# Heart waffle maker

**Who and why**
- Families who bake at home want a simple appliance that makes traditional heart waffles on the worktop.
- It is a round, hinged, electric waffle iron that bakes one waffle at a time.

**The waffle**
- At least 160 mm across, in five hearts that tear apart by hand.
- Baked in 4 minutes or less, with adjustable browning.
- Baking faces within 10 K of their mean temperature.
- Batter rises by up to 2.5 mm. The waffle must stay equally thick from front to rear.
- 5 ml of overflow must not reach the worktop.

**Use**
- Shut, without its cord: at most 380 mm long, 240 mm wide and 120 mm high. Mass at most 2.5 kg.
- The lid opens to at least 90 degrees and stays there unaided.
- Lifting it takes 10 N at most at the handle.
- The open iron stands up to a backward nudge of 5 N at the handle.
- Steam leaves away from the hand.
- Handle and temperature control stay below 75 °C in a 25 °C room.

**Loads**
- 100 N from a hand leaning on the shut lid, its handle or the control.
- 50 N at the handle, pushing the open lid further back while the base is held.
- 1.5 N·m on the control at the ends of its travel.

**Electrical**
- 230 V, 50 Hz, 1400 W at most.
- Earthed CEE 7/7 plug on a 1 m cord.
- EN 60335-1 and EN 60335-2-9.
- If the temperature control sticks on, the power must cut off without the user.

**Business**
- 60,000 a year, at a middle price.
- The maker is a small-appliance factory. The tooling budget is tight, so shared tools are welcome.
- Assembly is by hand with screwdrivers and simple fixtures. There is no station for calibrating temperature.

## Design

Positions are in mm from the iron's vertical axis; y runs toward the handle, and the hinge is at the rear.

## Design decisions

**1. Turn the brief into loads.** The lid will weigh about 1 kg and the whole iron about 2.3 kg, of which the sums on tipping count only 20 N. The handle is about 245 mm from the hinge, so 50 N there puts 12 N·m on the open stop. On a control stop 23.5 mm from the axis, 1.5 N·m becomes 64 N. I choose 1200 W, which draws 5.2 A. Boiling off 30 g of water takes about 70 kJ, one minute at that power, so four minutes looks reachable.

**2. Hot plates inside thin shells, with insulation only where people and table touch.** Two cast aluminium plates do the baking. Each has a stainless shell 211 mm across, with about 13 mm of air behind its heater. A phenolic bridge over the lid carries handle and dial; a phenolic base carries the feet. Both are fixed to the shells at four small seats, so little heat crosses. The alternative, a full phenolic body, would put large brittle mouldings right beside rims near 200 °C. One drawing die forms both shells.

**3. Five hearts that tear.** The pattern is 180 mm across and 5 mm deep in each plate, for a 10 mm waffle. Toward the middle the hearts are joined by a web only 2 mm thick before the batter lifts the lid, and they tear there. Walls and studs slope 20 degrees, so the waffle releases.

**4. Let the hinge rise.** With a fixed pin at y = -97, a 2.5 mm rise at the middle would be 0.2 mm at the waffle's rear edge and 4.8 mm at the front. So the pin passes through two lugs of the lid, is gripped by one of them, and runs in upright slots of a block on the lower plate. It can rise 3.15 mm. Shut, the plates rest on each other rather than on the pin.

**5. Hold the lid open by its weight.** The lid stops at 100 degrees, when its lugs meet the block. Its centre of mass, about 100 mm ahead of the pin and 10 mm above it when shut, then lies 17 + 10 = 27 mm behind the pin. A friction hinge or spring would add parts and wear. Lifting needs only 10 N × 100 / 245 = 4 N, so no spring is needed for that either.

**6. A base longer than the shells.**
- **Rear:** pads at y = -160 let the open iron resist 20 N × 95 / 300 = 6.3 N at the handle. Feet under the shell's edge would allow about 2.7 N.
- **Front:** pads at y = 145 lie under the handle. 100 N on its tip, 17.5 mm further out, tips with 1750 N·mm against 20 × 145 = 2900 N·mm. Feet at y = 105 would let the iron tip at about 37 N (20 × 105 / 57.5), and the brief asks for 100 N.
- **Sides:** the base is only 91 mm wide. That saves material and leaves the shells clear, but with pads in its own corners 100 N would tip the iron from about 54 mm off the middle line (45 + 20 × 45 / 100). So two aluminium rails cross under the base, front and rear, and carry the pads at x = ±95. 100 N at the lid's edge, 106 mm out, then tips with 100 × 11 = 1100 N·mm against the 20 × 95 = 1900 N·mm that hold the iron down. One pad takes up to 82 N, 50 mm outside the base, which bends its rail to 82 × 50 / 62.5 = 66 MPa; the bar yields near 140. A base that spreads would take more phenolic and a larger mould.

**7. Make the stop strong enough.** The lugs press on the block about 8 mm above the pin, so 12 N·m becomes 1.5 kN, or 750 N a side. With 3.5 mm from the cheek's middle to the lug, the 3.9 mm pin sees 750 × 3.5 / 5.8 = 450 MPa. Annealed 420 stainless would yield near 350 MPa, so the pin is hardened.

**8. One tubular heater in each plate.** Each gives 600 W and lies in a cast channel whose lips are pressed over the tube. A cast-in heater would scrap the whole casting if it failed its test. The ring is open toward the hinge for its terminals, and lies 9 mm that way to make up for the gap. The tube is 8 mm thick, so that the ring alone carries 600 W / 87 cm² = 6.9 W/cm². A 6.5 mm tube would carry 600 W / 71 cm² = 8.4 W/cm², above the 8 I allow, and could burn out early. The tube's bent ends hang in air beside the leads, so its last 25 mm at each end are unheated.

**9. Put the thermostat under the dial.** A bought, calibrated bimetal thermostat lies on the upper plate, on a rib that leads heat from the heater. Its spindle points straight at the dial. Electronics would need a cool place and a supply of their own. The dial turns through 240 degrees, past five marks on the bridge. It stands on the bridge, so a hand's weight bypasses the spindle, which ends at least 6.5 mm below the dial's ceiling to keep the grip cooler. A 257 °C thermal fuse on the lower plate cuts the current to both heaters.

**10. Carry the leads round the hinge.** Four 1.8 mm leads need a bore of at least 4.4 mm, more than the whole pin. They cross outside instead, in an 11.5 mm close-wound steel guard whose ends are offset round the rim, so that it bends gently.

**11. Send steam and batter where they do no harm.** The upper plate is relieved by 0.5 mm between y = -60 and 60, so steam leaves at the sides. The lower rim reaches a radius of 108.5, beyond the shells. Its gutter has 11 mm² of section below the lowest lip, over 616 mm: 7 ml.

## Making the pieces at 60,000 a year

- **Plates:** die-cast A380 with a PTFE coat. Backs have draft; slides form the hinge slots, and the lid's lugs are reamed in line.
- **Shells:** 0.8 mm 430 stainless, drawn in one shared die, then pierced differently and brushed.
- **Base, cover, bridge, dial:** compression-moulded phenolic, open on the hidden side. Base and bridge have stout screw posts, and the base needs slides for its two side windows.
- **Cord clamp:** injection-moulded glass-filled nylon.
- **Pads and bushes:** pressed EPDM and silicone, with barbs small enough to strip from the tool.
- **Clips:** stamped 301 spring strip.
- **Hinge pin:** cut from wire, upset, knurled and hardened.
- **Foot rails:** cut from 15 × 5 mm aluminium bar, rounded at the ends, drilled and painted.
- **Bought:** heaters, thermostat with spindle, fuse, leads and their sleeves, guard, lamp, terminal block, cord with plug, grommet, earth terminals, dial spring and screws.

## Assembly

1. Stake the heaters into the plates. Fit the thermostat above and the fuse below.
2. Bring the plates together and press in the hinge pin.
3. Put the bushes on the guard and thread its leads. Lay it in the plates' cradles, connect it and clip it down while both backs are open.
4. Weld an earth tab into each shell. Screw the bridge to the upper shell and the base to the lower one; snap in the lamp.
5. Connect the lower shell's earth lead and feed the supply leads down into the base. Lower the plates into the lower shell and drive its three side screws.
6. Connect the lamp and the upper shell's earth lead, fit the upper shell with its four side screws, and push on the dial.
7. Fit the terminal block, cord, clamp, cover, foot rails and pads.
8. Test earth, insulation, power and one thermostat cycle.

## Check against the brief

| Target | Verdict |
|---|---|
| Waffle 160 mm, five hearts | Met: 180 mm. Tearing by hand is to be tested, as a full rise makes the web 2 + 2.5 = 4.5 mm thick |
| 4 minutes; browning range | To be tested |
| Faces within 10 K | Missed: estimated 18 K, to be measured. Thicker plates would help, but add mass and warm-up time. Their 2.5 mm floors must grow all the same; how far is to be worked out, within the four minutes and the 0.2 kg still free. Each millimetre on both plates weighs about 0.14 kg |
| Level rise of 2.5 mm | Travel met: 3.15 mm; evenness to be tested |
| 5 ml overflow | Room for 7 ml; whether thick batter spreads along the gutter is to be tested |
| 380 × 240 × 120 mm | Met: 341.5 × 217 × 108.5 mm |
| 2.5 kg | Not shown: 2.3 kg by estimate, but 1.4 mm more floor on both plates would use up the 0.2 kg left. To be added up again once the floors are settled; if they need more, other pieces must become lighter |
| Opens 90 degrees and stays | Met: 100 degrees |
| Lift 10 N | Met by estimate: 4 N |
| Nudge 5 N | 6.3 N by estimate; to be tested |
| Steam away from hand | Outlets are at the sides; to be tested |
| Grips below 75 °C | To be tested |
| 100 N on lid, handle or control | Stands by estimate: at the lid's edge 1100 N·mm tip the iron and 1900 N·mm hold it. Strength to be tested, above all the shells' crowns |
| 50 N on open lid | Pin at 450 MPa, hardened; whole stop to be tested |
| 1.5 N·m on control | About 19 MPa in stop and rib, where phenolic bears about 70 in bending; the 64 N side load that this puts on hub and spindle is to be tested |
| 1400 W, plug, cord | Met: 1200 W, CEE 7/7, 1 m |
| Standards; cut-off | Fuse fitted; to be tested, including that it survives a first heat-up |
| Middle price | Not costed; pieces, tools and assembly must be priced before the tools are ordered |

Known weak spots:
- About 36 N on the side of the lower rim tips the iron (20 N × 95 / 52.5) if its pads catch. If a push test shows that they don't slide first, longer rails must carry them further out.
- The open lid can rock sideways in its slots, and at the extreme the upper shell may graze the lower rim. This stays open: the swing at full play must be worked out, and the shell's edge or the slots altered until they clear.

The model that follows still has the thin floors. They hold up its release, because the waffle would brown unevenly.

design.py (build123d, millimetres) builds the pieces and their assembly, and ends with product, the parts list, where each made piece names the folder of its shop programs. Its other words: bodies: what moves as one, the first standing still; joins: how the copies of a body hold; joints: a tree, each at 0 in the pose drawn; holds_by: the pair that keeps a setting, or hand, or load; flexible: thin and springy; stops: copies that meet at the end of a range; springs: their two ends; cables: drawn only; order: each copy with the way it comes from, and how far; show: about six seconds of the product at work; set: formed after fitting; carries: the load of its use; yearly: how many are made in a year; spec: the ratings, loads, sizes and flows of such a product; turn: leaves its place by turning. Part 1 of 2:

FILE: design.py
"""Round heart-waffle iron, 230 V 1200 W. The hinge and the long foot are at -y, the handle at +y."""
from math import asin, cos, degrees, pi, radians, sin, sqrt, tan

from build123d import *


# Shells and plates. Their heights count from the plane where the plates meet, toward their backs.
MEET_Z = 52.5
SHELL_R, SHELL_H, SHELL_T, SHELL_DRAFT, CROWN = 105.5, 22, 0.8, 1.5, 4.5  # stout sheet, since the crowns carry bridge and base
SHELL_EDGE = 2
LEDGE, RIM_GAP = 5, 0.15  # the shell's rim stands just clear of this ledge
WALL_HOLE_Z, BUSH_HOLE, LAMP_HOLE = 16, 14, 8
UPPER_SCREWS, UPPER_BUSH = (-55, 55, 125, 180), -40  # degrees from +x; a screw on each side of the handle
LOWER_SCREWS, LOWER_BUSH = (-40, 55, 180), -55
LAMP_ANGLE, LAMP_LEADS = 140, 200  # the lamp faces the user; its leads cross the heater further round
SEATS, SEAT_D, SEAT_Z = [(x, y) for x in (-28, 28) for y in (-66, 66)], 10, 27  # dimples for the screws of bridge and base
NOTCH_W, NOTCH_H, NOTCH_FLARE = 43, 15.5, 3
NOTCH_SIDE = [(NOTCH_W / 2 + NOTCH_FLARE, LEDGE), (NOTCH_W / 2, LEDGE + 2 * NOTCH_FLARE), (NOTCH_W / 2, LEDGE + NOTCH_H)]
SPINDLE_HOLE, CLEAR = 16, 3.4
LID_RIM_R, DRIP_RIM_R, LAND_R, DRAFT = 106, 108.5, 96, 2
RIM_PLAY, LUG_PLAY = 0.6, 0.3  # round the shells' rims and at the screws' lugs; a hot plate takes up 0.3
VENT, VENT_Y = 0.5, 60  # steam leaves by this gap at both sides; toward hand and hinge, beyond VENT_Y, the plates lie shut
GUTTER, SILL = 5.5, 3.4  # the gutter's floor, and the lowest place of its lip, beside the hinge: it holds 7 ml
HEARTS, WAFFLE_R, LOBE_ANGLE, RIDGE, WEB_R = 5, 91, 15, 2, 70  # inside WEB_R a web joins the hearts
LOBE_AT = WAFFLE_R / (1 + sin(radians(180 / HEARTS - LOBE_ANGLE)))
LOBE_R = WAFFLE_R - LOBE_AT
DEPTH, FLOOR, SLOPE = 5, 2.5, 20
STUD, STUD_H, STUD_PITCH = 7.5, 3.8, 10.5
BACK = DEPTH + FLOOR
HEATER_R, HEATER_D, HEATER_Z, HEATER_GAP, HEATER_END = 64, 8, 11.75, 24, (9, -47.5)
HEATER_Y = -9  # the ring lies toward its gap, so that front and rear bake alike
LIP_T, LIP_WRAP = 1.6, 50  # channel lips and the angle through which they are staked
SENSOR_Y, PEG_Y, PEG_D, SENSOR_RIB = 28, 40, 3, 5  # the thermostat lies on a rib from the heater's hottest place, and a peg aims its spindle
EARTH_AT, BOSS_D, BOSS_Z = (36, 10), 6.8, 14
LUG_W, LUG_T, LUG_Z, LUG_LEAD, TAP_DEPTH = 9, 6.5, 20.5, 1.2, 5.5
GATE_W, GATE_H = 30, 3

# Hinge
HINGE_Y, PIN_D, PIN_PLAY, KNURL_FIT = -97, 4, 0.1, 0.1  # the knuckles are reamed, and the pin's knurl bites into one of them
SLOT_W, SLOT_L, CHEEK_R = 4.2, 3, 4.2  # upright slots in the block's cheeks let the lid rise level with the waffle
RISE = SLOT_L + (SLOT_W - PIN_D + PIN_PLAY) / 2
HINGE_Z = MEET_Z + LEDGE
BLOCK_W, BLOCK_H, BLOCK_INSIDE, CHEEK_T, KNUCKLE_R, KNUCKLE_T = 40, 15.5, -103.5, 6, 4.5, 5
RIM_CUT_Y, RIM_NOTCH_Y, KNUCKLE_PLAY = -97.5, -89, 0.5
KNURL = (CHEEK_T + KNUCKLE_PLAY, CHEEK_T + KNUCKLE_PLAY + KNUCKLE_T)
BAFFLE_Y, BAFFLE_R, BAFFLE_T, BAFFLE_GAP = -82, 118, 3.2, 0.4  # a wall up to the shell shuts the hinge's recess off from the wiring
OPEN, RIB_END_Y = 100, -72

# Bridge and dial
BRIDGE_W, BRIDGE_REAR, BRIDGE_FRONT, CORNER = 85, 111.5, 162.5, 6  # rear and front are radii about the middle
ARCH_R, ARCH_Y, ARCH_Z, BEVEL_W, BEVEL_H = 800, 8, 93, 7, 2.5
SKIRT_Z = 73
FENCE_Z, GRIP_Z, WALL = 61, 66.5, 2.5
SCOOP_W, SCOOP_Y, SCOOP_Z = 58, (115, 130), 80.5
HANDLE_EDGE = [(126, FENCE_Z), (141, GRIP_Z - 1), (156, GRIP_Z)]
BRIDGE_RIBS = (-28, -14, 14, 28)
COLLAR_R, COLLAR_Z, TICK_R, TICKS, TICK_STEP = 30.5, 94.6, 37, 5, 60
DIAL_Z, DIAL_R, DIAL_TOP_R, DIAL_H, DIAL_WALL = 95, 30, 27.5, 6.5, 2
BAR_L, BAR_W, BAR_H = 40, 7, 7
DIAL_TURN = TICK_STEP * (TICKS - 1) / 2
HUB_D, HUB_L, HUB_PLAY, STOP_R, STOP_D, RIB_T = 11.5, 9, 1, 23.5, 4, 3
THRUST_R = 10  # on this ring the dial stands on the bridge, so that a hand on it spares the thermostat
SPINDLE_D, SPINDLE_FLAT, SPINDLE_PLAY = 6, 4.6, 0.1
SPRING_L, SPRING_T, SPRING_GRIP = 7, 0.3, 0.15  # the knob spring in the hub
PILOT, PILOT_DEPTH, POST_D = 2.6, 8.5, 7.5  # for 3 mm thread-cutting screws in phenolic

# Base
BASE_W, BASE_Z, BASE_DRAFT = 91, 1, 2
FOOT_R, FOOT_Y, FOOT_Z, FOOT_CROWN = 177.5, -124, 22, 1.5
SHOULDER_R, SHOULDER_Z, SHOULDER_TOP_W, SHOULDER_SIDE_Z = (106.5, 114.5, 127.5), 38.5, 70, 29
SHOULDER_BLEND = 4
NOSE_R, NOSE_Z, NOSE_CORNER, DECK_Z = 164, 25, 8, 23.5
ARCH_GAP, ARCH_ENDS, CROSS_RIBS = 7, 82, (-25, 25, 100)
WINDOW_Y, WINDOW_L, WINDOW_Z, WINDOW_H = 125, 13, 12.5, 13
TOE_X, TOE_Y, TOE_H = 33, -153, 0.8  # the rear corners stand lower than the edge between them
RAIL_Y, RAIL_W, RAIL_T, RAIL_Z = (-160, 145), 15, 5, 3.5  # two rails cross under the base and carry the pads
RAIL_SCREWS = [(x, y) for y in RAIL_Y for x in (-25, 25)]
PADS = [(x, y) for y in RAIL_Y for x in (-95, 95)]  # so far out that a hand on the lid's edge doesn't tip the iron
PAD_D, PAD_H, PAD_STEM, PAD_L, PAD_BARB = 8.5, RAIL_Z, 4, RAIL_T + 2, 4.6  # the upper barb catches above the rail
ROOM_W, ROOM_Y, ROOM_Z = 65, (-146, -76), 4  # the room for the cord's connection
COVER_SCREWS, COVER_CUP = [(22, -137), (-22, -88)], 7
CHIMNEY_AT, CHIMNEY_D, CHIMNEY_BORE = (21, -88), 11, 7
CORD_D, CORD_Z, CORD_SQUEEZE, GROMMET_R = 6.5, 12.5, 1.5, 4.5
CORD_WAY_Y, CORD_WAY = -42, 9.5  # a notch leads the cord out to the left
CLAMP_Y, CLAMP_PITCH, CLAMP_W, CLAMP_T = -87, 16, 10, 3
CLAMP_Z = CORD_Z - (CORD_D - CORD_SQUEEZE) / 2
TERMINAL_Y, TERMINAL_Z, TERMINAL_H, TERMINAL_FLOOR, POLE_PITCH = -115, 20, 15, 10, 10

# Wire guard, bushes, clips
GUARD_D, GUARD_WIRE, BUSH_D, BUSH_OUT, BUSH_IN = 11.5, 1, 16.5, 2.5, 3
CRADLE_R, CRADLE_T, FLARE, FLARE_L = 96, 6, 2, 3  # each end of the guard lies in a cast cradle, with its flare behind it
SLEEVE_D, SLEEVE_Z, CLIP_OFF, REST_OFF = 6.2, 21, 14, 9.5  # the leads' sleeves bridge the heater from a clip to a rest
FUSE_D, FUSE_SLEEVE_L, TAG_T, CLIP_SQUEEZE, GUARD_SQUEEZE, CLIP_TAIL = 4.2, 44, 0.8, 0.6, 0.2, 5
CLIP = {"d": SLEEVE_D, "t": 0.5, "w": 10, "bend": 3}  # for the sleeves of fuse and leads
GUARD_CLIP = {"d": GUARD_D, "t": 0.8, "w": 8, "bend": 5}
CLIP_GAP = SLEEVE_D - CLIP_SQUEEZE
STACK_H, FRAME_T, SPINDLE_Z = 11.5, 1.5, DIAL_Z - HUB_L + SPRING_L  # the spindle ends well short of the dial's top, which so stays cool
BOTTOM = (Align.CENTER, Align.CENTER, Align.MIN)


def polar(r, angle, z=0):
    return Vector(r * cos(radians(angle)), r * sin(radians(angle)), z)


def on_wall(angle):
    """A place on the outside of a shell's wall, z pointing out of it."""
    r = SHELL_R - (WALL_HOLE_Z - LEDGE) * tan(radians(SHELL_DRAFT))
    return Rot(0, 0, angle) * Pos(r, 0, WALL_HOLE_Z) * Rot(0, 90 - SHELL_DRAFT, 0)


def turned(*points):
    """The solid that an outline of (r, z) sweeps about z."""
    with BuildPart() as solid:
        with BuildSketch(Plane.XZ):
            Polygon(*points, align=None)
        revolve()
    return solid.part


def across(*points):
    """The solid that an outline of (y, z) sweeps along x."""
    with BuildPart() as solid:
        with BuildSketch(Plane.YZ):
            Polygon(*points, align=None)
        extrude(amount=200, both=True)
    return solid.part


def post(at, d, z0, z1, draft=1):
    """A round post, d across at z0, that narrows toward z1."""
    tip = d / 2 - abs(z1 - z0) * tan(radians(draft))
    return Pos(*at) * turned((0, z0), (d / 2, z0), (tip, z1), (0, z1))


def pan(inset=0.0, seats=True):
    """The outside of a shell, or the form that lies inset within it."""
    edge, top = SHELL_R - SHELL_H * tan(radians(SHELL_DRAFT)) - inset, LEDGE + SHELL_H + CROWN - inset
    with BuildPart() as form:
        with BuildSketch(Plane.XZ) as section:
            with BuildLine():
                crown = Bezier((10, top), (edge / 2 + 5, top), (edge, top - CROWN))
                Polyline(crown @ 1, (SHELL_R - inset, LEDGE), (0, LEDGE), (0, top), crown @ 0)
            make_face()
            fillet(section.vertices().group_by(Axis.Y)[1], SHELL_EDGE - inset)
        revolve()
        if seats:
            with Locations(*[(x, y, SEAT_Z - inset) for x, y in SEATS]):
                Cone(SEAT_D / 2 + inset / 4, SEAT_D / 2 + inset / 4 + 10, 5, align=BOTTOM, mode=Mode.SUBTRACT)
    return form.part


def shell(screws, bush):
    with BuildPart() as part:
        add(pan())
        add(pan(SHELL_T), mode=Mode.SUBTRACT)
        split(bisect_by=Plane.XY.offset(LEDGE + RIM_GAP))
        with Locations(*[on_wall(a) for a in screws]):
            Cylinder(CLEAR / 2, 6, mode=Mode.SUBTRACT)
        with BuildSketch(Plane(on_wall(bush))):  # open to the rim behind the guard, so that the shell goes on after the wiring
            SlotCenterPoint((WALL_HOLE_Z / 2, 0), (0, 0), BUSH_HOLE)
        extrude(amount=3, both=True, mode=Mode.SUBTRACT)
        with Locations(*[(x, y, SEAT_Z) for x, y in SEATS]):
            Cylinder(CLEAR / 2, 6, mode=Mode.SUBTRACT)
    return part.part


def make_upper_shell():
    with BuildPart() as part:
        add(shell(UPPER_SCREWS, UPPER_BUSH))
        with BuildSketch(Plane.XZ.offset(-RIM_NOTCH_Y)):
            Polygon(*NOTCH_SIDE, *[(-x, z) for x, z in NOTCH_SIDE[::-1]], align=None)
        extrude(amount=20, mode=Mode.SUBTRACT)
        Cylinder(SPINDLE_HOLE / 2, 80, mode=Mode.SUBTRACT)
        with Locations(on_wall(LAMP_ANGLE)):
            Cylinder(LAMP_HOLE / 2, 6, mode=Mode.SUBTRACT)
    return part.part


def make_lower_shell():
    """Built like the upper one, and fitted upside down."""
    with BuildPart() as part:
        add(shell([180 - a for a in LOWER_SCREWS], 180 - LOWER_BUSH))
        with Locations((-CHIMNEY_AT[0], CHIMNEY_AT[1])):
            Cylinder(CHIMNEY_D / 2 + 0.3, 80, mode=Mode.SUBTRACT)
    return part.part


def heart(inset):
    """One heart of the waffle, its point toward the middle and its lobes toward +y."""
    half = 180 / HEARTS
    centre, r = polar(LOBE_AT, 90 - LOBE_ANGLE), LOBE_R - inset
    side = centre + polar(r, -half)
    with BuildSketch() as shape:
        with BuildLine():
            Line((0, inset / sin(radians(half))), side)
            ThreePointArc(side, centre + polar(r, 60), (0, centre.Y + sqrt(r**2 - centre.X**2)))
            mirror(about=Plane.YZ)
        make_face()
    return shape.sketch.face()


def heart_hollow():
    """The room for one heart's batter, between its studs."""
    floor = heart(RIDGE / 2 + DEPTH * tan(radians(SLOPE)))
    grid = [polar(STUD_PITCH * i, 45) + polar(STUD_PITCH * j, 135) for i in range(1, 9) for j in range(1, 9)]
    with BuildPart() as hollow:
        loft([heart(RIDGE / 2), floor.moved(Pos(0, 0, DEPTH))], ruled=True)
        with BuildSketch(Plane.XY.offset(DEPTH)):
            with Locations(*[p for p in grid if all(floor.is_inside(p + polar(0.71 * STUD + 0.4, a)) for a in range(0, 360, 45))]):
                Rectangle(STUD, STUD, rotation=45)
        extrude(amount=-STUD_H, taper=SLOPE, mode=Mode.SUBTRACT)
        fillet([e for root in hollow.faces().sort_by(Axis.Z)[-1].inner_wires() for e in root.edges()], 0.8)
    return hollow.part


def channel(staked):
    """The heater's channel: cast with upright lips, which are then pressed over the tube."""
    r, outer, lean = HEATER_D / 2, HEATER_D / 2 + LIP_T, tan(radians(3))
    area = LIP_WRAP / 360 * pi * (outer**2 - r**2)
    high = (LIP_T - sqrt(LIP_T**2 - 4 * lean * area)) / (2 * lean)
    with BuildSketch() as section:
        Polygon((0, LEDGE - HEATER_Z), (outer + 0.6, LEDGE - HEATER_Z), (outer, 0), (0, 0), align=None)
        if staked:
            with BuildLine():
                arc = CenterArc((0, 0), outer, 0, LIP_WRAP)
                Polyline(arc @ 1, (0, 0), arc @ 0)
            make_face()
        else:
            Polygon((r, 0), (outer, 0), (outer - high * lean, high), (r + high * lean, high), align=None)
        Circle(r, mode=Mode.SUBTRACT)
        mirror(about=Plane.YZ)
    with BuildPart() as ring:
        with BuildSketch(Plane.XZ):
            with Locations((HEATER_R, HEATER_Z)):
                add(section.sketch)
        revolve()
        with BuildSketch():
            Polygon((0, 0), polar(100, -91 - HEATER_GAP), polar(100, -89 + HEATER_GAP), align=None)
        extrude(amount=20, taper=-3, mode=Mode.SUBTRACT)
    return Pos(0, HEATER_Y) * ring.part


def reach(d):
    """From a clip's screw to the middle of what it holds."""
    return BOSS_D / 2 + 1 + d / 2


def over_heater(angle, off):
    """A place on a sleeve's way across the heater, off further out than the tube; x points outward."""
    r = HEATER_Y * sin(radians(angle)) + sqrt(HEATER_R**2 - (HEATER_Y * cos(radians(angle))) ** 2)
    return Rot(0, 0, angle) * Pos(r + off, 0, SLEEVE_Z)


def crossings(hand):
    """Clip and rest of each sleeve that crosses a plate's heater. hand is -1 on the plate that lies upside down."""
    ways = [(UPPER_BUSH, -1), (LAMP_LEADS, 1)] if hand > 0 else [(180 - LOWER_BUSH, -1)]
    return [(over_heater(angle, side * CLIP_OFF), over_heater(angle, -side * REST_OFF)) for angle, side in ways]


def cradle(hand):
    return Rot(0, 0, UPPER_BUSH if hand > 0 else 180 - LOWER_BUSH) * Pos(CRADLE_R, 0, WALL_HOLE_Z)


def bosses(hand):
    """The tapped bosses on a plate's back: for thermostat or fuse, for earth, for the guard's clip, and for the sleeves' clips."""
    beside = lambda at, d, high: at * Pos(0, -reach(d), high) * Rot(0, 0, 90)
    return [Location((0, SENSOR_Y, BOSS_Z), (0, 0, 90)) if hand > 0 else Pos(-reach(SLEEVE_D), 0, BOSS_Z),
            Pos(hand * EARTH_AT[0], EARTH_AT[1], BOSS_Z),
            beside(cradle(hand), GUARD_D, GUARD_D / 2 - GUARD_SQUEEZE),
            *[beside(clip, SLEEVE_D, CLIP_GAP / 2) for clip, _ in crossings(hand)]]


def fork(at, d, thick):
    """A rib on a plate's back with a round seat, d across, about the x axis of at."""
    with BuildPart() as rib:
        with BuildSketch(Plane.XY.offset(-d / 5)):
            Rectangle(thick, d + 4)
        extrude(amount=LEDGE + d / 5 - at.position.Z, taper=-DRAFT)
        Cylinder(d / 2, 2 * thick, rotation=(0, 90, 0), mode=Mode.SUBTRACT)
    return at * rib.part


def plate(rim, screws, hand, staked):
    """What both castings share, baking face down."""
    lobes = [polar(LOBE_AT, 90 + k * 360 / HEARTS + side * LOBE_ANGLE) for k in range(HEARTS) for side in (-1, 1)]
    lug_r = SHELL_R - SHELL_T - LUG_PLAY
    lug_top = lug_r - (LUG_Z - LUG_LEAD - LEDGE) * tan(radians(SHELL_DRAFT))
    with BuildPart() as lugs:
        with BuildSketch(Plane.XY.offset(LEDGE)):
            with Locations(*[Rot(0, 0, 90 - hand * (90 - a)) * Pos(lug_r, 0) for a in screws]):
                Rectangle(2 * LUG_T, LUG_W)
        extrude(amount=LUG_Z - LEDGE, taper=SHELL_DRAFT)
        add(turned((0, LEDGE), (lug_r, LEDGE), (lug_top, LUG_Z - LUG_LEAD), (lug_top - LUG_LEAD, LUG_Z + LUG_LEAD), (0, LUG_Z + LUG_LEAD)), mode=Mode.INTERSECT)
    with BuildPart() as part:
        add(turned((0, 1), (WEB_R, 1), (WEB_R + 2, 0), (LAND_R, 0), *rim, (0, LEDGE)))
        add([post((0, 0), 2 * LOBE_AT, LEDGE, BACK, SLOPE), *[post(p, 2 * (LOBE_R + 2), LEDGE, BACK, SLOPE) for p in lobes]])
        add([channel(staked), lugs.part, fork(cradle(hand), GUARD_D, CRADLE_T)])
        for boss in bosses(hand):
            add(boss * post((0, 0), BOSS_D, 0, LEDGE - boss.position.Z, -DRAFT))
        for clip, rest in crossings(hand):
            with BuildSketch(Plane(clip).offset(-CLIP_GAP / 2)):  # the saddle under the clip
                with Locations((0, -1.5)):
                    Rectangle(FLOOR, 9)
            extrude(amount=LEDGE + CLIP_GAP / 2 - SLEEVE_Z, taper=-DRAFT)
            add(fork(rest, SLEEVE_D, 2))
        with PolarLocations(0, HEARTS):
            add(heart_hollow(), mode=Mode.SUBTRACT)
    return part.part


def gate_pad(r, parting):
    """The flat at the front of a rim where the casting's gate is trimmed."""
    with BuildPart() as pad:
        with BuildSketch(Plane.XY.offset(parting)):
            with Locations((0, r - 1.2)):
                Rectangle(GATE_W + 1, 2.4)
        extrude(amount=-GATE_H, taper=1)
    return pad.part


def pin_groove():
    """Lets the hinge pin in past the upper plate's rim."""
    with BuildPart() as groove:
        with BuildSketch(Plane.XY.offset(LEDGE - PIN_D / 2 - 0.5)):
            with Locations((-BLOCK_W, HINGE_Y)):
                Rectangle(BLOCK_W, PIN_D + 1)
        extrude(amount=LEDGE, taper=-3)
    return groove.part

def upper_casting(staked=True):
    inner = BLOCK_W / 2 - CHEEK_T - KNUCKLE_PLAY
    spigot = SHELL_R - SHELL_T - RIM_PLAY
    rim = [(LAND_R + 1, 1.2), (LID_RIM_R - 0.2, 1.2), (LID_RIM_R, LEDGE),
           (spigot, LEDGE), (spigot - 0.2, LEDGE + 2), (spigot - 2, LEDGE + 2), (spigot - 2.3, LEDGE)]
    # The knuckles' heels lie on the inside of the hinge block when the lid is open.
    heel = [Vector(HINGE_Y, LEDGE) + Vector(BLOCK_INSIDE - HINGE_Y - z * tan(radians(DRAFT)), z).rotate(Axis.Z, -OPEN) for z in (12, 5)]
    with BuildPart() as knuckle:
        with BuildSketch(Plane.YZ):
            with Locations((HINGE_Y, LEDGE)):
                Circle(KNUCKLE_R)
            Polygon((HINGE_Y, LEDGE - KNUCKLE_R), (RIM_NOTCH_Y + 2, 0.5), (RIM_NOTCH_Y + 2, 3),
                    (RIB_END_Y, BACK - 1), (RIB_END_Y, BACK + 1), *heel, (HINGE_Y, LEDGE + KNUCKLE_R), align=None)
        extrude(amount=BLOCK_W, both=True)
        with BuildSketch(Plane.XY.offset(LEDGE)):
            with GridLocations(2 * inner - KNUCKLE_T, 0, 2, 1):
                Rectangle(KNUCKLE_T, 3 * SHELL_R)
        extrude(amount=KNUCKLE_R + 2, both=True, taper=DRAFT, mode=Mode.INTERSECT)
    with BuildPart() as baffle:
        lean = SHELL_H * tan(radians(DRAFT))
        with Locations((0, BAFFLE_Y - BAFFLE_R)):
            add(turned((BAFFLE_R, LEDGE), (BAFFLE_R + BAFFLE_T, LEDGE), (BAFFLE_R + BAFFLE_T - lean, LEDGE + SHELL_H + 2), (BAFFLE_R + lean, LEDGE + SHELL_H + 2)))
        add(pan(SHELL_T + BAFFLE_GAP, seats=False), mode=Mode.INTERSECT)
    with BuildPart() as part:
        add(plate(rim, UPPER_SCREWS, 1, staked))
        with BuildSketch(Plane.XY.offset(LEDGE)):  # the rim is cut back behind the hinge and round the block
            with Locations((0, RIM_CUT_Y)):
                Rectangle(SHELL_R, 20, align=(Align.CENTER, Align.MAX))
            with Locations((0, RIM_NOTCH_Y)):
                Rectangle(BLOCK_W + 1.5, 20, align=(Align.CENTER, Align.MAX))
        extrude(amount=LEDGE + 1, both=True, taper=-DRAFT, mode=Mode.SUBTRACT)
        with BuildSketch(Plane.XY.offset(LEDGE)):  # the shell's spigot ends at the baffle
            with Locations((0, BAFFLE_Y - BAFFLE_R)):
                Circle(BAFFLE_R + 1)
            Circle(LAND_R, mode=Mode.SUBTRACT)
        extrude(amount=BACK - LEDGE + 1, mode=Mode.SUBTRACT)
        add(pin_groove(), mode=Mode.SUBTRACT)
        add(across((-VENT_Y - 2 * VENT, -VENT), (-VENT_Y, VENT), (VENT_Y, VENT), (VENT_Y + 2 * VENT, -VENT)), mode=Mode.SUBTRACT)
        add([knuckle.part, baffle.part, gate_pad(LID_RIM_R, LEDGE)])
        for top, end in ((BOSS_Z, PEG_Y + 2), (HEATER_Z - 1, HEATER_Y + HEATER_R - HEATER_D / 2 - 3.25)):  # the thermostat's rib steps down to the channel
            with BuildSketch(Plane.XY.offset(top)):
                SlotCenterPoint((0, (SENSOR_Y + end) / 2), (0, SENSOR_Y), SENSOR_RIB)
            extrude(amount=BACK - 1 - top, taper=-DRAFT)
        add(post((0, PEG_Y), PEG_D, BOSS_Z, BOSS_Z + 2, DRAFT))
    return part.part


def hinge_slot(side):
    """The slot in one cheek of the hinge block, which a side core casts."""
    with BuildPart() as slot:
        with BuildSketch(Plane.YZ.offset(side * (BLOCK_W / 2 - CHEEK_T - 0.5))):
            with Locations((HINGE_Y, -LEDGE - SLOT_L / 2)):
                SlotCenterToCenter(SLOT_L, SLOT_W, rotation=90)
        extrude(amount=side * (CHEEK_T + 3), taper=-1)
    return slot.part

def lower_casting(staked=True):
    spigot, lip, root, eye = SHELL_R - SHELL_T - RIM_PLAY, 0.8, GUTTER + 1, -LEDGE - SLOT_L
    rim = [(DRIP_RIM_R - 2.8, 0), (DRIP_RIM_R - 2.8, lip), (DRIP_RIM_R - 1.4, lip), (DRIP_RIM_R - 0.2, FLOOR), (DRIP_RIM_R, BACK),
           (SHELL_R + RIM_PLAY + 0.2, BACK), (SHELL_R + RIM_PLAY, LEDGE), (spigot, LEDGE), (spigot - 0.2, BACK), (LAND_R - 0.4, BACK), (LAND_R - 1.2, LEDGE)]
    gutter = turned((LAND_R, -1), (LAND_R, 0), (LAND_R + 1.2, GUTTER), (spigot - 3, GUTTER), (DRIP_RIM_R - 4, FLOOR), (DRIP_RIM_R - 3, lip), (DRIP_RIM_R - 2, lip), (DRIP_RIM_R - 2, -1))
    spread = (root + LEDGE) * tan(radians(DRAFT))
    with BuildPart() as block:
        with BuildSketch(Plane.XY.offset(root)):
            Circle(DRIP_RIM_R - 0.2)
            Rectangle(BLOCK_W + 0.5, 3 * SHELL_R, mode=Mode.INTERSECT)
        extrude(amount=-BLOCK_H - root, taper=1)
        with BuildSketch(Plane.YZ):
            with Locations((HINGE_Y, eye)):
                Circle(CHEEK_R)
            Polygon((-120, root), (-120, -BLOCK_H), (BLOCK_INSIDE - 0.6, -BLOCK_H), (HINGE_Y - 1.5, eye - 3.5), (HINGE_Y + CHEEK_R, eye),
                    (HINGE_Y + KNUCKLE_R + 0.8, -LEDGE + 0.5), (HINGE_Y + KNUCKLE_R + 1.3, root), align=None)
        extrude(amount=BLOCK_W, both=True, mode=Mode.INTERSECT)
        with BuildSketch(Plane.XY.offset(root)):
            with Locations((0, BLOCK_INSIDE + spread)):
                Rectangle(BLOCK_W - 2 * CHEEK_T - 2 * spread, 20, align=(Align.CENTER, Align.MIN))
        extrude(amount=-BLOCK_H - root - 1, taper=-DRAFT, mode=Mode.SUBTRACT)
        add(turned((spigot - 0.5, LEDGE - 0.5), (120, LEDGE - 0.5), (120, BACK), (spigot - 0.5, BACK)), mode=Mode.SUBTRACT)  # leaves the shell's groove free
        add([hinge_slot(-1), hinge_slot(1)], mode=Mode.SUBTRACT)
    with BuildPart() as ribs:  # carry the block's load into the plate
        with BuildSketch(Plane.XY.offset(LEDGE)):
            with Locations((0, -SHELL_R + 4)), GridLocations(BLOCK_W - CHEEK_T, 0, 2, 1):
                Rectangle(3.5, 26, align=(Align.CENTER, Align.MIN))
        extrude(amount=8, taper=DRAFT)
    with BuildPart() as part:
        add(plate(rim, LOWER_SCREWS, -1, staked))
        add(gutter, mode=Mode.SUBTRACT)
        with BuildSketch(Plane.XZ.offset(-RIM_CUT_Y)):  # the lip dips where the lid swings past it
            Polygon((-36, 0), (36, 0), (29, SILL), (-29, SILL), align=None)
        extrude(amount=20, mode=Mode.SUBTRACT)
        add([block.part, gate_pad(DRIP_RIM_R, BACK), ribs.part])
        with BuildSketch(Plane.XY.offset(BOSS_Z - CLIP_GAP)):  # the fuse's bed, in the middle, where the heat overshoots least
            with Locations((-1.5, 0)):
                Rectangle(9, 14)
        extrude(amount=-1.5, taper=-SLOPE)
    return part.part


def drilled(casting, screws, hand):
    with BuildPart() as part:
        add(casting)
        with Locations(*[on_wall(90 - hand * (90 - a)) for a in screws]):
            Cylinder(3 / 2, 16, mode=Mode.SUBTRACT)  # M3
        with Locations(*bosses(hand)):
            add(turned((0, 0), (1.5, 0), (1.5, -TAP_DEPTH), (1.25, -TAP_DEPTH), (1.25, -TAP_DEPTH - 1), (0, -TAP_DEPTH - 1.75)), mode=Mode.SUBTRACT)  # M3
    return part.part


def make_upper_plate(staked=True):
    with BuildPart() as part:
        add(drilled(upper_casting(staked), UPPER_SCREWS, 1))
        with Locations((0, HINGE_Y, LEDGE)):
            Cylinder(PIN_D / 2, BLOCK_W, rotation=(0, 90, 0), mode=Mode.SUBTRACT)
    return part.part


def make_lower_plate(staked=True):
    return drilled(lower_casting(staked), LOWER_SCREWS, -1)


def strap(width, rear, front, corner):
    """A plan with straight sides, and ends that are arcs about the middle."""
    with BuildSketch() as plan:
        with BuildLine():
            a, b = sqrt(rear**2 - width**2 / 4), sqrt(front**2 - width**2 / 4)
            ThreePointArc((-width / 2, -a), (0, -rear), (width / 2, -a))
            ThreePointArc((-width / 2, b), (0, front), (width / 2, b))
            for x in (-width / 2, width / 2):
                Line((x, -a), (x, b))
        make_face()
        fillet(plan.vertices(), corner)
    return plan.sketch


def arch_z(y):
    return ARCH_Z - ARCH_R + sqrt(ARCH_R**2 - (y - ARCH_Y) ** 2)


def bridge_hull(inset=0.0):
    """The bridge as a solid, or the form that lies inset within it."""
    half, top = BRIDGE_W / 2 - inset, ARCH_Z - inset
    with BuildPart() as arch:
        with BuildSketch(Plane.XZ.offset(-ARCH_Y)):
            Polygon((0, 0), (half + BEVEL_W, 0), (half + BEVEL_W, top - 2 * BEVEL_H), (half - BEVEL_W, top), (0, top), align=None)
            mirror(about=Plane.YZ)
        revolve(axis=Axis((0, ARCH_Y, ARCH_Z - ARCH_R), (1, 0, 0)), revolution_arc=30)
    with BuildPart() as hull:
        with BuildSketch(Plane.XY.offset(FENCE_Z - 2)):
            add(strap(2 * half + 0.8, BRIDGE_REAR + 0.3 - inset, BRIDGE_FRONT - inset, CORNER - inset))
        extrude(amount=40, taper=1)
        add(arch.part.rotate(Axis((0, ARCH_Y, ARCH_Z - ARCH_R), (1, 0, 0)), -15), mode=Mode.INTERSECT)
        for r, y, bevel in ((BRIDGE_REAR, -1, BEVEL_H + 0.5), (BRIDGE_FRONT, 1, 0.5)):
            z = arch_z(y * (r - BEVEL_W)) - bevel - inset
            ring = turned((r - 20, z + 10), (r + 10, z - 5), (r + 10, z + 10))
            add(split(ring, Plane.XZ, Keep.TOP if y < 0 else Keep.BOTTOM, mode=Mode.PRIVATE), mode=Mode.SUBTRACT)
        add(scoop(inset), mode=Mode.SUBTRACT)
    return hull.part


def scoop(inset):
    """The thumb's recess at the handle's end."""
    with BuildPart() as recess:
        with BuildSketch(Plane.XY.offset(SCOOP_Z - 5)):
            Rectangle(SCOOP_W - 4 + 2 * inset, 400)
        extrude(amount=20, taper=-20)
        start, low = arch_z(SCOOP_Y[0]) - inset, SCOOP_Z - inset
        add(across((2 * SCOOP_Y[0] - SCOOP_Y[1], 2 * start - low), (SCOOP_Y[1], low), (170, low - 2.5), (170, 100)), mode=Mode.INTERSECT)
    return recess.part


def under_bridge():
    """All that lies below the bridge's lower edge: the shell with a gap round it, and the room under skirt and handle."""
    with BuildPart() as under:
        add(across((-200, 0), (-200, SKIRT_Z), (0, SKIRT_Z), (0, FENCE_Z), *HANDLE_EDGE, (200, GRIP_Z), (200, 0)))
        with Locations((0, 0, MEET_Z)):
            add(pan(-0.5, seats=False))
    return under.part


def make_bridge():
    with BuildPart() as part:
        add(bridge_hull())
        add(turned((0, COLLAR_Z - 3.9), (COLLAR_R + 4.5, COLLAR_Z - 3.9), (COLLAR_R + 1.2, COLLAR_Z - 1.4), (COLLAR_R, COLLAR_Z), (0, COLLAR_Z)))
        add(bridge_hull(WALL), mode=Mode.SUBTRACT)
        with BuildPart(mode=Mode.PRIVATE) as fence:  # keeps the fingers off the hot shell; its ribs carry the handle's pull to the posts
            add(turned((SHELL_R + 2, FENCE_Z), (SHELL_R + 4, FENCE_Z), (SHELL_R + 4.5, 90), (SHELL_R + 1.5, 90)))
            split(bisect_by=Plane.XZ, keep=Keep.BOTTOM)
            for x in BRIDGE_RIBS:
                with BuildSketch(Plane.XY.offset(MEET_Z + LEDGE + SHELL_H - 1)):
                    with Locations((x, SEATS[0][1])):
                        Rectangle(WALL, sqrt((SHELL_R + 3) ** 2 - x**2) - SEATS[0][1], align=(Align.CENTER, Align.MIN))
                extrude(amount=15, taper=-1)
            add(bridge_hull(WALL / 2), mode=Mode.INTERSECT)
        add(fence.part)
        add(under_bridge(), mode=Mode.SUBTRACT)
        for x, y in SEATS:
            add(post((x, y), POST_D + 0.5, arch_z(y) - 1.5, MEET_Z + SEAT_Z))
            add(post((x, y), PILOT, MEET_Z + SEAT_Z, MEET_Z + SEAT_Z + PILOT_DEPTH, 0.5), mode=Mode.SUBTRACT)
        add(post((0, 0), HUB_D + 2 * HUB_PLAY, 85, 100, -1), mode=Mode.SUBTRACT)
        for side in (-1, 1):
            at = polar(STOP_R, -90 + side * (DIAL_TURN + degrees(asin((STOP_D + RIB_T) / 2 / STOP_R))))
            add(post((at.X, at.Y), STOP_D, COLLAR_Z, COLLAR_Z + 3, 0))
        for k in range(TICKS):
            angle = -90 - DIAL_TURN + k * TICK_STEP
            at = polar(TICK_R, angle)
            with Locations(Location((at.X, at.Y, arch_z(at.Y) - 0.5), (0, 0, angle))):
                Box(4, 1, 2, align=BOTTOM, mode=Mode.SUBTRACT)
    return part.part


def d_shaft(over, flat=0.0):
    """The spindle's section, larger by over on each side, with its flat set in further by flat."""
    with BuildSketch() as section:
        Circle(SPINDLE_D / 2 + over)
        with Locations((0, SPINDLE_FLAT - SPINDLE_D / 2 + over - flat)):
            Rectangle(2 * SPINDLE_D, SPINDLE_D, align=(Align.CENTER, Align.MIN), mode=Mode.SUBTRACT)
    return section.sketch


def make_dial():
    ceiling = DIAL_H - DIAL_WALL
    with BuildPart() as part:
        add(turned((0, 0), (DIAL_R, 0), (DIAL_R - 0.05, 1.2), (DIAL_TOP_R, DIAL_H), (0, DIAL_H)))
        fillet(part.edges().group_by(Axis.Z)[-1], 0.5)
        with BuildSketch(Plane.XY.offset(DIAL_H)):
            RectangleRounded(BAR_W, BAR_L, 1)
        extrude(amount=BAR_H, taper=2)
        fillet(part.edges().group_by(Axis.Z)[-1], 0.5)
        with Locations((0, -BAR_L / 2, DIAL_H + BAR_H)):  # the pointer's line
            Box(0.8, 12, 0.8, mode=Mode.SUBTRACT)
        Cone(DIAL_R - DIAL_WALL, DIAL_TOP_R - DIAL_WALL + 0.8, ceiling, align=BOTTOM, mode=Mode.SUBTRACT)
        add(post((0, 0), HUB_D, ceiling, -HUB_L))
        add(turned((THRUST_R - 1.2, ceiling), (THRUST_R - 1, COLLAR_Z - DIAL_Z), (THRUST_R + 1, COLLAR_Z - DIAL_Z), (THRUST_R + 1.2, ceiling)))
        with BuildSketch(Plane.XY.offset(ceiling)):  # meets the stops on the bridge
            with Locations((0, -(STOP_R + DIAL_TOP_R) / 2 + 1)):
                Rectangle(RIB_T, 7)
        extrude(amount=0.3 - ceiling, taper=1)
        with BuildSketch(Plane.XY.offset(ceiling)):
            with GridLocations(0, 29.5, 1, 2):
                Rectangle(BAR_W - 2 * DIAL_WALL, 6.5)
            with Locations((0, -0.5)):
                Rectangle(BAR_W - 2 * DIAL_WALL, 4)
        extrude(amount=BAR_H, taper=2, mode=Mode.SUBTRACT)
        with BuildSketch(Plane.XY.offset(ceiling)):  # keyed on the spindle's flat
            add(d_shaft(SPINDLE_PLAY / 2))
        extrude(amount=-HUB_L - ceiling, taper=-0.5, mode=Mode.SUBTRACT)
        with BuildSketch(Plane.XY.offset(SPRING_L - HUB_L)):  # the knob spring's seat
            add(d_shaft(SPRING_T))
        extrude(amount=-SPRING_L, taper=-0.5, mode=Mode.SUBTRACT)
    return part.part


def base_hull(inset=0.0):
    """Spine, shoulder, nose and rear foot as a solid, or the form that lies inset within them."""
    inner, crest, toe = SHOULDER_R
    half, top, deck, lean = BASE_W / 2 - inset, SHOULDER_Z - inset, DECK_Z - inset, tan(radians(BASE_DRAFT))
    side = [(half + lean * BASE_Z, 0), (half - lean * (SHOULDER_SIDE_Z - BASE_Z), SHOULDER_SIDE_Z - inset / 2), (SHOULDER_TOP_W / 2 - inset / 2, top), (0, top)]
    with BuildPart() as beam:
        with BuildSketch(Plane.XZ):
            Polygon((0, 0), *side, align=None)
            mirror(about=Plane.YZ)
        extrude(amount=200, both=True)
    with BuildPart() as shoulder:
        add(turned((0, 0), (toe - inset + lean * FOOT_Z, 0), (toe - inset, FOOT_Z - inset / 2), (crest - inset / 2, top), (0, top)))
        add(beam.part, mode=Mode.INTERSECT)
        split(bisect_by=Plane.XZ)
        fillet([e for e in shoulder.edges() if e.center().Y < -1 and e.center().Z > 1], SHOULDER_BLEND - inset / 2)
    with BuildPart() as hull:
        with BuildSketch(Plane.XY):
            add(strap(2 * side[0][0], inner - 10, NOSE_R - inset, NOSE_CORNER - inset))
        extrude(amount=top, taper=BASE_DRAFT)
        add(turned((0, 0), (NOSE_R + 1, 0), (NOSE_R + 1, NOSE_Z - inset), (crest, top), (0, top)), mode=Mode.INTERSECT)
        add(shoulder.part)
        with BuildSketch(Plane.XZ):  # dished under the shell
            with BuildLine():
                dish = TangentArc((10, deck - CROWN), (inner + inset, deck), tangent=(1, 0))
                Polyline(dish @ 1, (inner + inset + 0.6, top + 1), (0, top + 1), (0, deck - CROWN), dish @ 0)
            make_face()
        revolve(mode=Mode.SUBTRACT)
    with BuildPart() as foot:
        with BuildSketch(Plane.XY.offset(BASE_Z)):
            add(strap(2 * half, FOOT_R - inset, NOSE_R, CORNER - inset))
            split(bisect_by=Plane.XZ.offset(-FOOT_Y + inset))
        extrude(amount=FOOT_Z + FOOT_CROWN + 1, taper=BASE_DRAFT + 1)
        with BuildSketch(Plane.XY.offset(BASE_Z)):
            with Locations((0, FOOT_Y + 3)):
                Rectangle(2 * half - 9, 26)
        extrude(amount=FOOT_Z + FOOT_CROWN + 1, taper=BASE_DRAFT)
        with BuildSketch(Plane.XZ):
            with BuildLine():
                crown = ThreePointArc((-BASE_W / 2, FOOT_Z - inset), (0, FOOT_Z + FOOT_CROWN - inset), (BASE_W / 2, FOOT_Z - inset))
                Polyline(crown @ 1, (BASE_W / 2, 0), (-BASE_W / 2, 0), crown @ 0)
            make_face()
        extrude(amount=200, both=True, mode=Mode.INTERSECT)
    return hull.part + foot.part


def cord_way():
    with BuildPart() as notch:
        with BuildSketch(Plane.YZ):
            with Locations((CORD_WAY_Y, 0)):
                Trapezoid(CORD_WAY + 3, CORD_WAY, 80, align=(Align.CENTER, Align.MIN))
            fillet(vertices().group_by(Axis.Y)[-1], 2)
        extrude(amount=-BASE_W)
    return notch.part


def under_base():
    """All that lies below the base's lower edge, which is arched under the shell and eased between the rear corners."""
    eased = BASE_Z + TOE_H
    with BuildPart() as under:
        add(across((-200, -40), (-200, BASE_Z), (TOE_Y, BASE_Z), (TOE_Y + 1, eased), (FOOT_Y + 4, eased), (FOOT_Y + 10, BASE_Z),
                   (-ARCH_ENDS - 6, BASE_Z), (-ARCH_ENDS, ARCH_GAP), (ARCH_ENDS, ARCH_GAP), (ARCH_ENDS + 6, BASE_Z), (200, BASE_Z), (200, -40)))
        with BuildSketch(Plane.XZ.offset(-TOE_Y)):
            Trapezoid(2 * TOE_X + 2, eased, 40, align=(Align.CENTER, Align.MIN))
        extrude(amount=40)
        add(cord_way())
        for y in RAIL_Y:  # notches for the foot rails
            half, top = RAIL_W / 2 + 0.3, RAIL_Z + RAIL_T
            add(across((y - half - 1.5, -40), (y - half, top), (y + half, top), (y + half + 1.5, -40)))
    return under.part


def window(side, reach=10):
    with BuildPart() as opening:
        with BuildSketch(Plane.YZ.offset(side * (BASE_W / 2 - 5))):
            with Locations((WINDOW_Y, WINDOW_Z)):
                RectangleRounded(WINDOW_L, WINDOW_H, 2)
        extrude(amount=side * reach, taper=-2)
    return opening.part

def make_base():
    room_l, room_y = ROOM_Y[1] - ROOM_Y[0], sum(ROOM_Y) / 2
    with BuildPart() as inside:  # walls and bosses
        with BuildSketch(Plane.XY.offset(ROOM_Z)):
            with Locations((0, room_y)):
                RectangleRounded(ROOM_W - 1, room_l - 1, 4)
        extrude(amount=SHOULDER_Z, taper=-1)
        with BuildSketch(Plane.XY.offset(ROOM_Z)):
            with Locations((0, room_y)):
                RectangleRounded(ROOM_W - 2 * WALL, room_l - 2 * WALL, 2)
        extrude(amount=SHOULDER_Z, taper=1, mode=Mode.SUBTRACT)
        with BuildSketch(Plane.XY.offset(ARCH_GAP + 2)):
            with Locations(*[(0, y) for y in CROSS_RIBS]):
                Rectangle(BASE_W, 2)
        extrude(amount=SHOULDER_Z, taper=-1)
        with BuildSketch(Plane.XY.offset(ARCH_GAP)):  # two ribs under the seats carry a hand that leans on the lid
            with Locations((0, ROOM_Y[1] - 2)), GridLocations(2 * SEATS[-1][0], 0, 2, 1):
                Rectangle(WALL, SHOULDER_R[1] - ROOM_Y[1] + 10, align=(Align.CENTER, Align.MIN))
        extrude(amount=SHOULDER_Z, taper=-1)
        with BuildSketch(Plane.XY.offset(CLAMP_Z + CORD_D - CORD_SQUEEZE)):
            with Locations((0, CLAMP_Y)):
                Rectangle(CLAMP_PITCH, 3)
        extrude(amount=SHOULDER_Z, taper=-1)
        screws = [(at, COVER_CUP) for at in COVER_SCREWS]
        screws += [((s * CLAMP_PITCH / 2, CLAMP_Y), CLAMP_Z) for s in (-1, 1)]
        screws += [((s * POLE_PITCH / 2, TERMINAL_Y), TERMINAL_Z) for s in (-1, 1)]
        screws += [(at, RAIL_Z + RAIL_T) for at in RAIL_SCREWS]
        for at, z in screws:
            add(post(at, POST_D, z, SHOULDER_Z, -1))
            add(post(at, PILOT, z, z + PILOT_DEPTH, 0.5), mode=Mode.SUBTRACT)
        add(cord_way(), mode=Mode.SUBTRACT)
        add(base_hull(WALL / 2), mode=Mode.INTERSECT)
    seat = MEET_Z - SEAT_Z
    with BuildPart() as part:
        add(base_hull())
        for side in (-1, 1):  # frames round the windows of the nose
            with BuildSketch(Plane.XY.offset(BASE_Z)):
                with Locations((side * (BASE_W / 2 - 1), WINDOW_Y)):
                    Rectangle(4, WINDOW_L + 6)
            extrude(amount=WINDOW_Z + WINDOW_H / 2 + 2, taper=1)
        add(base_hull(WALL), mode=Mode.SUBTRACT)
        add([under_base(), window(-1), window(1)], mode=Mode.SUBTRACT)
        add(inside.part)
        for at in SEATS:
            add(turned((0, seat - 11), (POST_D / 2, seat - 11), (POST_D / 2 + 0.5, seat - 5), (POST_D / 2 + 0.3, seat), (0, seat)).moved(Location(at)))
            add(post(at, PILOT, seat, seat - PILOT_DEPTH, 0.5), mode=Mode.SUBTRACT)
        add(post(CHIMNEY_AT, CHIMNEY_D, DECK_Z - 3, DECK_Z + 5))
        add(post(CHIMNEY_AT, CHIMNEY_BORE, DECK_Z - 6, DECK_Z + 6), mode=Mode.SUBTRACT)
        with BuildSketch(Plane.XZ.offset(-ROOM_Y[1] + WALL / 2)):  # takes the cord's grommet
            with Locations((0, CORD_Z)):
                Circle(GROMMET_R)
            Polygon((-GROMMET_R, CORD_Z), (-GROMMET_R - 0.5, 0), (GROMMET_R + 0.5, 0), (GROMMET_R, CORD_Z), align=None)
        extrude(amount=WALL, both=True, mode=Mode.SUBTRACT)
    return part.part


def make_cover():
    with BuildPart() as part:
        with BuildSketch(Plane.XY.offset(ROOM_Z)):
            with Locations((0, sum(ROOM_Y) / 2)):
                RectangleRounded(ROOM_W, ROOM_Y[1] - ROOM_Y[0], 4.5)
        extrude(amount=-WALL, taper=2)
        with BuildSketch(Plane.XY.offset(ROOM_Z)):  # holds the grommet up in its notch
            with Locations((0, ROOM_Y[1] - WALL / 2)):
                Rectangle(2 * GROMMET_R, 2)
        extrude(amount=CORD_Z - GROMMET_R - ROOM_Z, taper=2)
        for at in COVER_SCREWS:
            add(post(at, 11, ROOM_Z, COVER_CUP, 3))
            add([post(at, 7.2, 0, COVER_CUP - WALL, 3), post(at, 3.6, 0, COVER_CUP)], mode=Mode.SUBTRACT)
    return part.part


def make_cord_clamp():
    with BuildPart() as part:
        with BuildSketch():
            SlotCenterToCenter(CLAMP_PITCH, CLAMP_W)
        extrude(amount=-CLAMP_T, taper=2)
        with BuildSketch():  # two teeth kink the sheath round the base's rib
            with GridLocations(0, CLAMP_W - 3, 1, 2):
                Rectangle(CORD_D + 1, 1.8)
        extrude(amount=0.6, taper=30)
        with GridLocations(CLAMP_PITCH, 0, 2, 1):
            Hole(CLEAR / 2)
    return part.part


def make_pad():
    core, top = PAD_STEM / 2 - 0.3, PAD_H + PAD_L
    barbs = [point for z in (top - 4.5, top - 2) for point in ((core, z), (PAD_BARB / 2, z), (PAD_BARB / 2, z + 0.3), (core, z + 2))]
    return turned((0, 0), (PAD_D / 2 - 0.2, 0), (PAD_D / 2, PAD_H), (core, PAD_H), *barbs, (0, top))


def make_rail():
    """Lies in notches of the base, with a pad under each end."""
    with BuildPart() as part:
        with BuildSketch():
            SlotCenterToCenter(2 * PADS[-1][0], RAIL_W)
        extrude(amount=RAIL_T)
        with GridLocations(2 * PADS[-1][0], 0, 2, 1):
            Hole(PAD_STEM / 2)
        with GridLocations(2 * RAIL_SCREWS[-1][0], 0, 2, 1):
            Hole(CLEAR / 2)
    return part.part


def make_bush():
    bore, neck, groove = GUARD_D / 2 - 0.15, BUSH_HOLE / 2, SHELL_T + 0.3
    with BuildPart() as part:
        add(turned((bore, -BUSH_IN), (neck - 0.2, -BUSH_IN), (neck + 0.8, -groove - 0.5), (neck + 0.8, -groove),
                   (neck, -groove), (neck, 0), (BUSH_D / 2, 0), (BUSH_D / 2, BUSH_OUT), (bore, BUSH_OUT)))
        fillet(part.edges().group_by(Axis.Z)[-1].sort_by(SortBy.LENGTH)[-1], 1.5)
        with BuildSketch():  # a tongue fills the shell's slot down to the rim
            Rectangle(WALL_HOLE_Z - LEDGE - RIM_GAP, BUSH_HOLE, align=(Align.MIN, Align.CENTER))
            Circle(bore, mode=Mode.SUBTRACT)
        extrude(amount=-groove)
    return part.part


def clip_outline(d, bend):
    """How far a clip's lip stands from its screw, and how far down it goes."""
    return reach(d) + d / 2 + 0.1, bend + 1.5

def make_clip(d, t, w, bend):
    span, lip = clip_outline(d, bend)
    with BuildPart() as part:
        with BuildSketch(Plane.XZ) as section:
            Polygon((-CLIP_TAIL, 0), (span, 0), (span, -lip), (span + t, -lip), (span + t, t), (-CLIP_TAIL, t), align=None)
            fillet(section.vertices().sort_by_distance((span, 0, 0))[0], bend)
            fillet(section.vertices().sort_by_distance((span + t, t, 0))[0], bend + t)
        extrude(amount=w / 2, both=True)
        Hole(CLEAR / 2)
    return part.part


def guard_path():
    """From behind the lower cradle to behind the upper one; the loop sags a little, and bends at R 20 or more."""
    end = CRADLE_R - GUARD_CLIP["w"] / 2 - FLARE_L
    a = [polar(r, LOWER_BUSH, MEET_Z - WALL_HOLE_Z) for r in (end, 107, 123)]
    b = [polar(r, UPPER_BUSH, MEET_Z + WALL_HOLE_Z) for r in (end, 107, 136)]
    return Wire([Edge.make_line(a[0], a[1]), Edge.make_bezier(a[1], a[2], polar(141.5, -48, 38.5), b[2], b[1]), Edge.make_line(b[1], b[0])])


def make_guard():
    """Close-wound: the turns lie together on the inside of each bend. The end turns are flared, and catch behind cradle and clip."""
    path, r, points, s, up = guard_path(), (GUARD_D - GUARD_WIRE) / 2, [], 0, Vector(0, 0, 1)
    while (u := s / path.length) < 1:
        ahead, turn = path % u, len(points) * pi / 4
        up = (up - ahead * up.dot(ahead)).normalized()
        flare = min(FLARE, max(0, FLARE_L - min(s, path.length - s)))
        points.append(path @ u + (up * cos(turn) + ahead.cross(up) * sin(turn)) * (r + flare))
        bend = (path % min(u + 0.01, 1) - path % max(u - 0.01, 0)).length / (0.02 * path.length)
        s += (GUARD_WIRE + 0.1) / (1 - r * bend) / 8
    with BuildPart() as part:
        with BuildLine():
            helix = Spline(points)
        with BuildSketch(Plane(helix @ 0, z_dir=helix % 0)):
            Circle(GUARD_WIRE / 2)
        sweep(is_frenet=True)
    return part.part


def heater_end():
    start = polar(HEATER_R, HEATER_GAP - 90, HEATER_Z)
    return Edge.make_tangent_arc(start, polar(1, HEATER_GAP - 180), (*HEATER_END, HEATER_Z + 4))


def make_heater():
    end = heater_end()
    with BuildPart() as part:
        with BuildLine():
            ThreePointArc(end @ 0, polar(HEATER_R, 30, HEATER_Z), (0, HEATER_R, HEATER_Z))
            add(end)
        with BuildSketch(Plane((0, HEATER_R, HEATER_Z), z_dir=(1, 0, 0))):
            Circle(HEATER_D / 2)
        sweep()
        with Locations(Plane(end @ 1, z_dir=end % 1)):
            Cylinder(2.6, 4, align=BOTTOM)  # ceramic bead
            Cylinder(1.1, 12, align=BOTTOM)  # terminal pin
        mirror(about=Plane.YZ)
    return part.part


def make_thermostat():
    """The origin lies under its fixing screw, the spindle toward -x, and the foot that takes up the heat toward +x."""
    arm, foot = SENSOR_Y, PEG_Y - SENSOR_Y
    with BuildPart() as part:
        Cylinder(4.5, STACK_H, align=BOTTOM)  # ceramic stack
        for z, length, width, t in ((0, arm + 6, 10, 0.8), (4, arm + 5, 6, 0.5), (6.2, arm + 3, 6, 0.5), (STACK_H - FRAME_T, arm + 7, 13, FRAME_T)):
            with Locations((-length / 2, 0, z)):  # bimetal, two contact leaves, frame
                Box(length, width, t, align=BOTTOM)
        Box(foot + 4, 10, 0.8, align=(Align.MIN, Align.CENTER, Align.MIN))
        for side, z in ((-1, 4), (1, 6.2)):
            with Locations((0, side * 8, z)):  # 4.8 x 0.8 tabs
                Box(4.8, 12, 0.8, align=BOTTOM)
        with Locations((-arm, 0, STACK_H)):
            Cylinder(4.5, 2.5, align=BOTTOM)
        with Locations((-arm, 0, STACK_H - 2)):
            Cylinder(2.05, 5, align=BOTTOM, mode=Mode.SUBTRACT)
        with Locations((0, 0), (foot, 0)):
            Hole(3.2 / 2)
    return part.part


def make_spindle():
    frame = MEET_Z + BOSS_Z + STACK_H
    under, over, r = frame - FRAME_T - 0.05, frame + 2.55, SPINDLE_D / 2
    with BuildPart() as part:
        add(turned((0, frame - 3.5), (1, frame - 3.5), (1, under - 0.7), (r, under - 0.7), (r, under), (2, under),
                   (2, over), (r, over), (r, SPINDLE_Z - 1), (r - 0.6, SPINDLE_Z), (0, SPINDLE_Z)))
        with Locations((0, SPINDLE_FLAT, SPINDLE_Z - SPRING_L - 3)):
            Box(SPINDLE_D, SPINDLE_D, 20, align=BOTTOM, mode=Mode.SUBTRACT)
    return part.part


def make_fuse():
    return turned((0, -18), (0.5, -18), (0.5, -7), (FUSE_D / 2, -4), (FUSE_D / 2, 6), (0.5, 6), (0.5, 18), (0, 18))


def make_fuse_sleeve():
    """Long enough to cover the crimps on the fuse's leads."""
    bore, end = FUSE_D / 2 - 0.1, FUSE_SLEEVE_L / 2
    return turned((bore, -end), (SLEEVE_D / 2, -end), (SLEEVE_D / 2, end), (bore, end))


def make_retainer():
    """A D-shaped clip of spring strip, open at its back. It is drawn free: it springs out against the dial's hub, and in against the spindle's flat."""
    with BuildPart() as part:
        with BuildSketch():
            add(d_shaft(SPRING_T + SPRING_GRIP))
            add(d_shaft(0, SPRING_GRIP), mode=Mode.SUBTRACT)
            Rectangle(1.5, SPINDLE_D, align=(Align.CENTER, Align.MAX), mode=Mode.SUBTRACT)
        extrude(amount=SPRING_L)
    return part.part


def make_lamp():
    r, groove = LAMP_HOLE / 2, SHELL_T + 0.3
    with BuildPart() as part:
        add(turned((0, -20), (r - 0.5, -20), (r - 0.05, -5), (r + 0.4, -groove), (r - 0.05, -groove), (r - 0.05, 0), (r + 1, 0), (r + 1, 1), (r - 1, 2), (0, 2.3)))
        with Locations((0, -2, -22), (0, 2, -22)):
            Box(2.8, 0.5, 5)
    return part.part


def make_earth_tag():
    with BuildPart() as part:
        with BuildSketch():
            Circle(3.3)
            Rectangle(12, 3.5, align=(Align.MIN, Align.CENTER))
            Circle(1.6, mode=Mode.SUBTRACT)
        extrude(amount=TAG_T)
        with Locations((9.5, 0, 1.9)):
            Cylinder(1.9, 6, rotation=(0, 90, 0))
    return part.part


def make_earth_tab():  # 6.3 x 0.8 push-on blade with a foot for welding
    with BuildPart() as part:
        with BuildSketch(Plane.XZ):
            Polygon((0, 0), (-8, 0), (-11, -3), (-19, -3), (-19, -3 - TAG_T), (-10.7, -3 - TAG_T), (-7.7, -TAG_T), (0, -TAG_T), align=None)
        extrude(amount=6.3 / 2, both=True)
    return part.part


def make_terminal_block():
    with BuildPart() as part:
        Box(3 * POLE_PITCH + 1, 18, TERMINAL_H, align=BOTTOM)
        with GridLocations(POLE_PITCH, 0, 2, 1):
            Hole(3.2 / 2)
            Cylinder(3, TERMINAL_H - TERMINAL_FLOOR, align=BOTTOM, mode=Mode.SUBTRACT)
        with GridLocations(POLE_PITCH, 10, 3, 2):  # wells for its clamping screws
            Cylinder(2.25, 3, align=BOTTOM, mode=Mode.SUBTRACT)
        with Locations((0, 0, TERMINAL_H / 2)), GridLocations(POLE_PITCH, 18, 3, 2):
            Cylinder(1.6, 6, rotation=(90, 0, 0), mode=Mode.SUBTRACT)
    return part.part


def make_grommet():
    bore, lip = CORD_D / 2, GROMMET_R + 1
    return turned((bore, -3), (lip, -3), (lip, -1.3), (GROMMET_R, -1.3), (GROMMET_R, 1.3), (lip, 1.3), (lip, 3), (4.2, 14), (bore, 14))


def make_plug():  # CEE 7/7: pins of 4.8 at 19 centres
    with BuildPart() as part:
        add(turned((0, 0), (4.5, 0), (6, 16), (11, 24), (18.3, 34), (18.3, 52), (0, 52)))
        with Locations((-9.5, 0, 52), (9.5, 0, 52)):
            Cylinder(2.4, 19, align=BOTTOM)
    return part.part
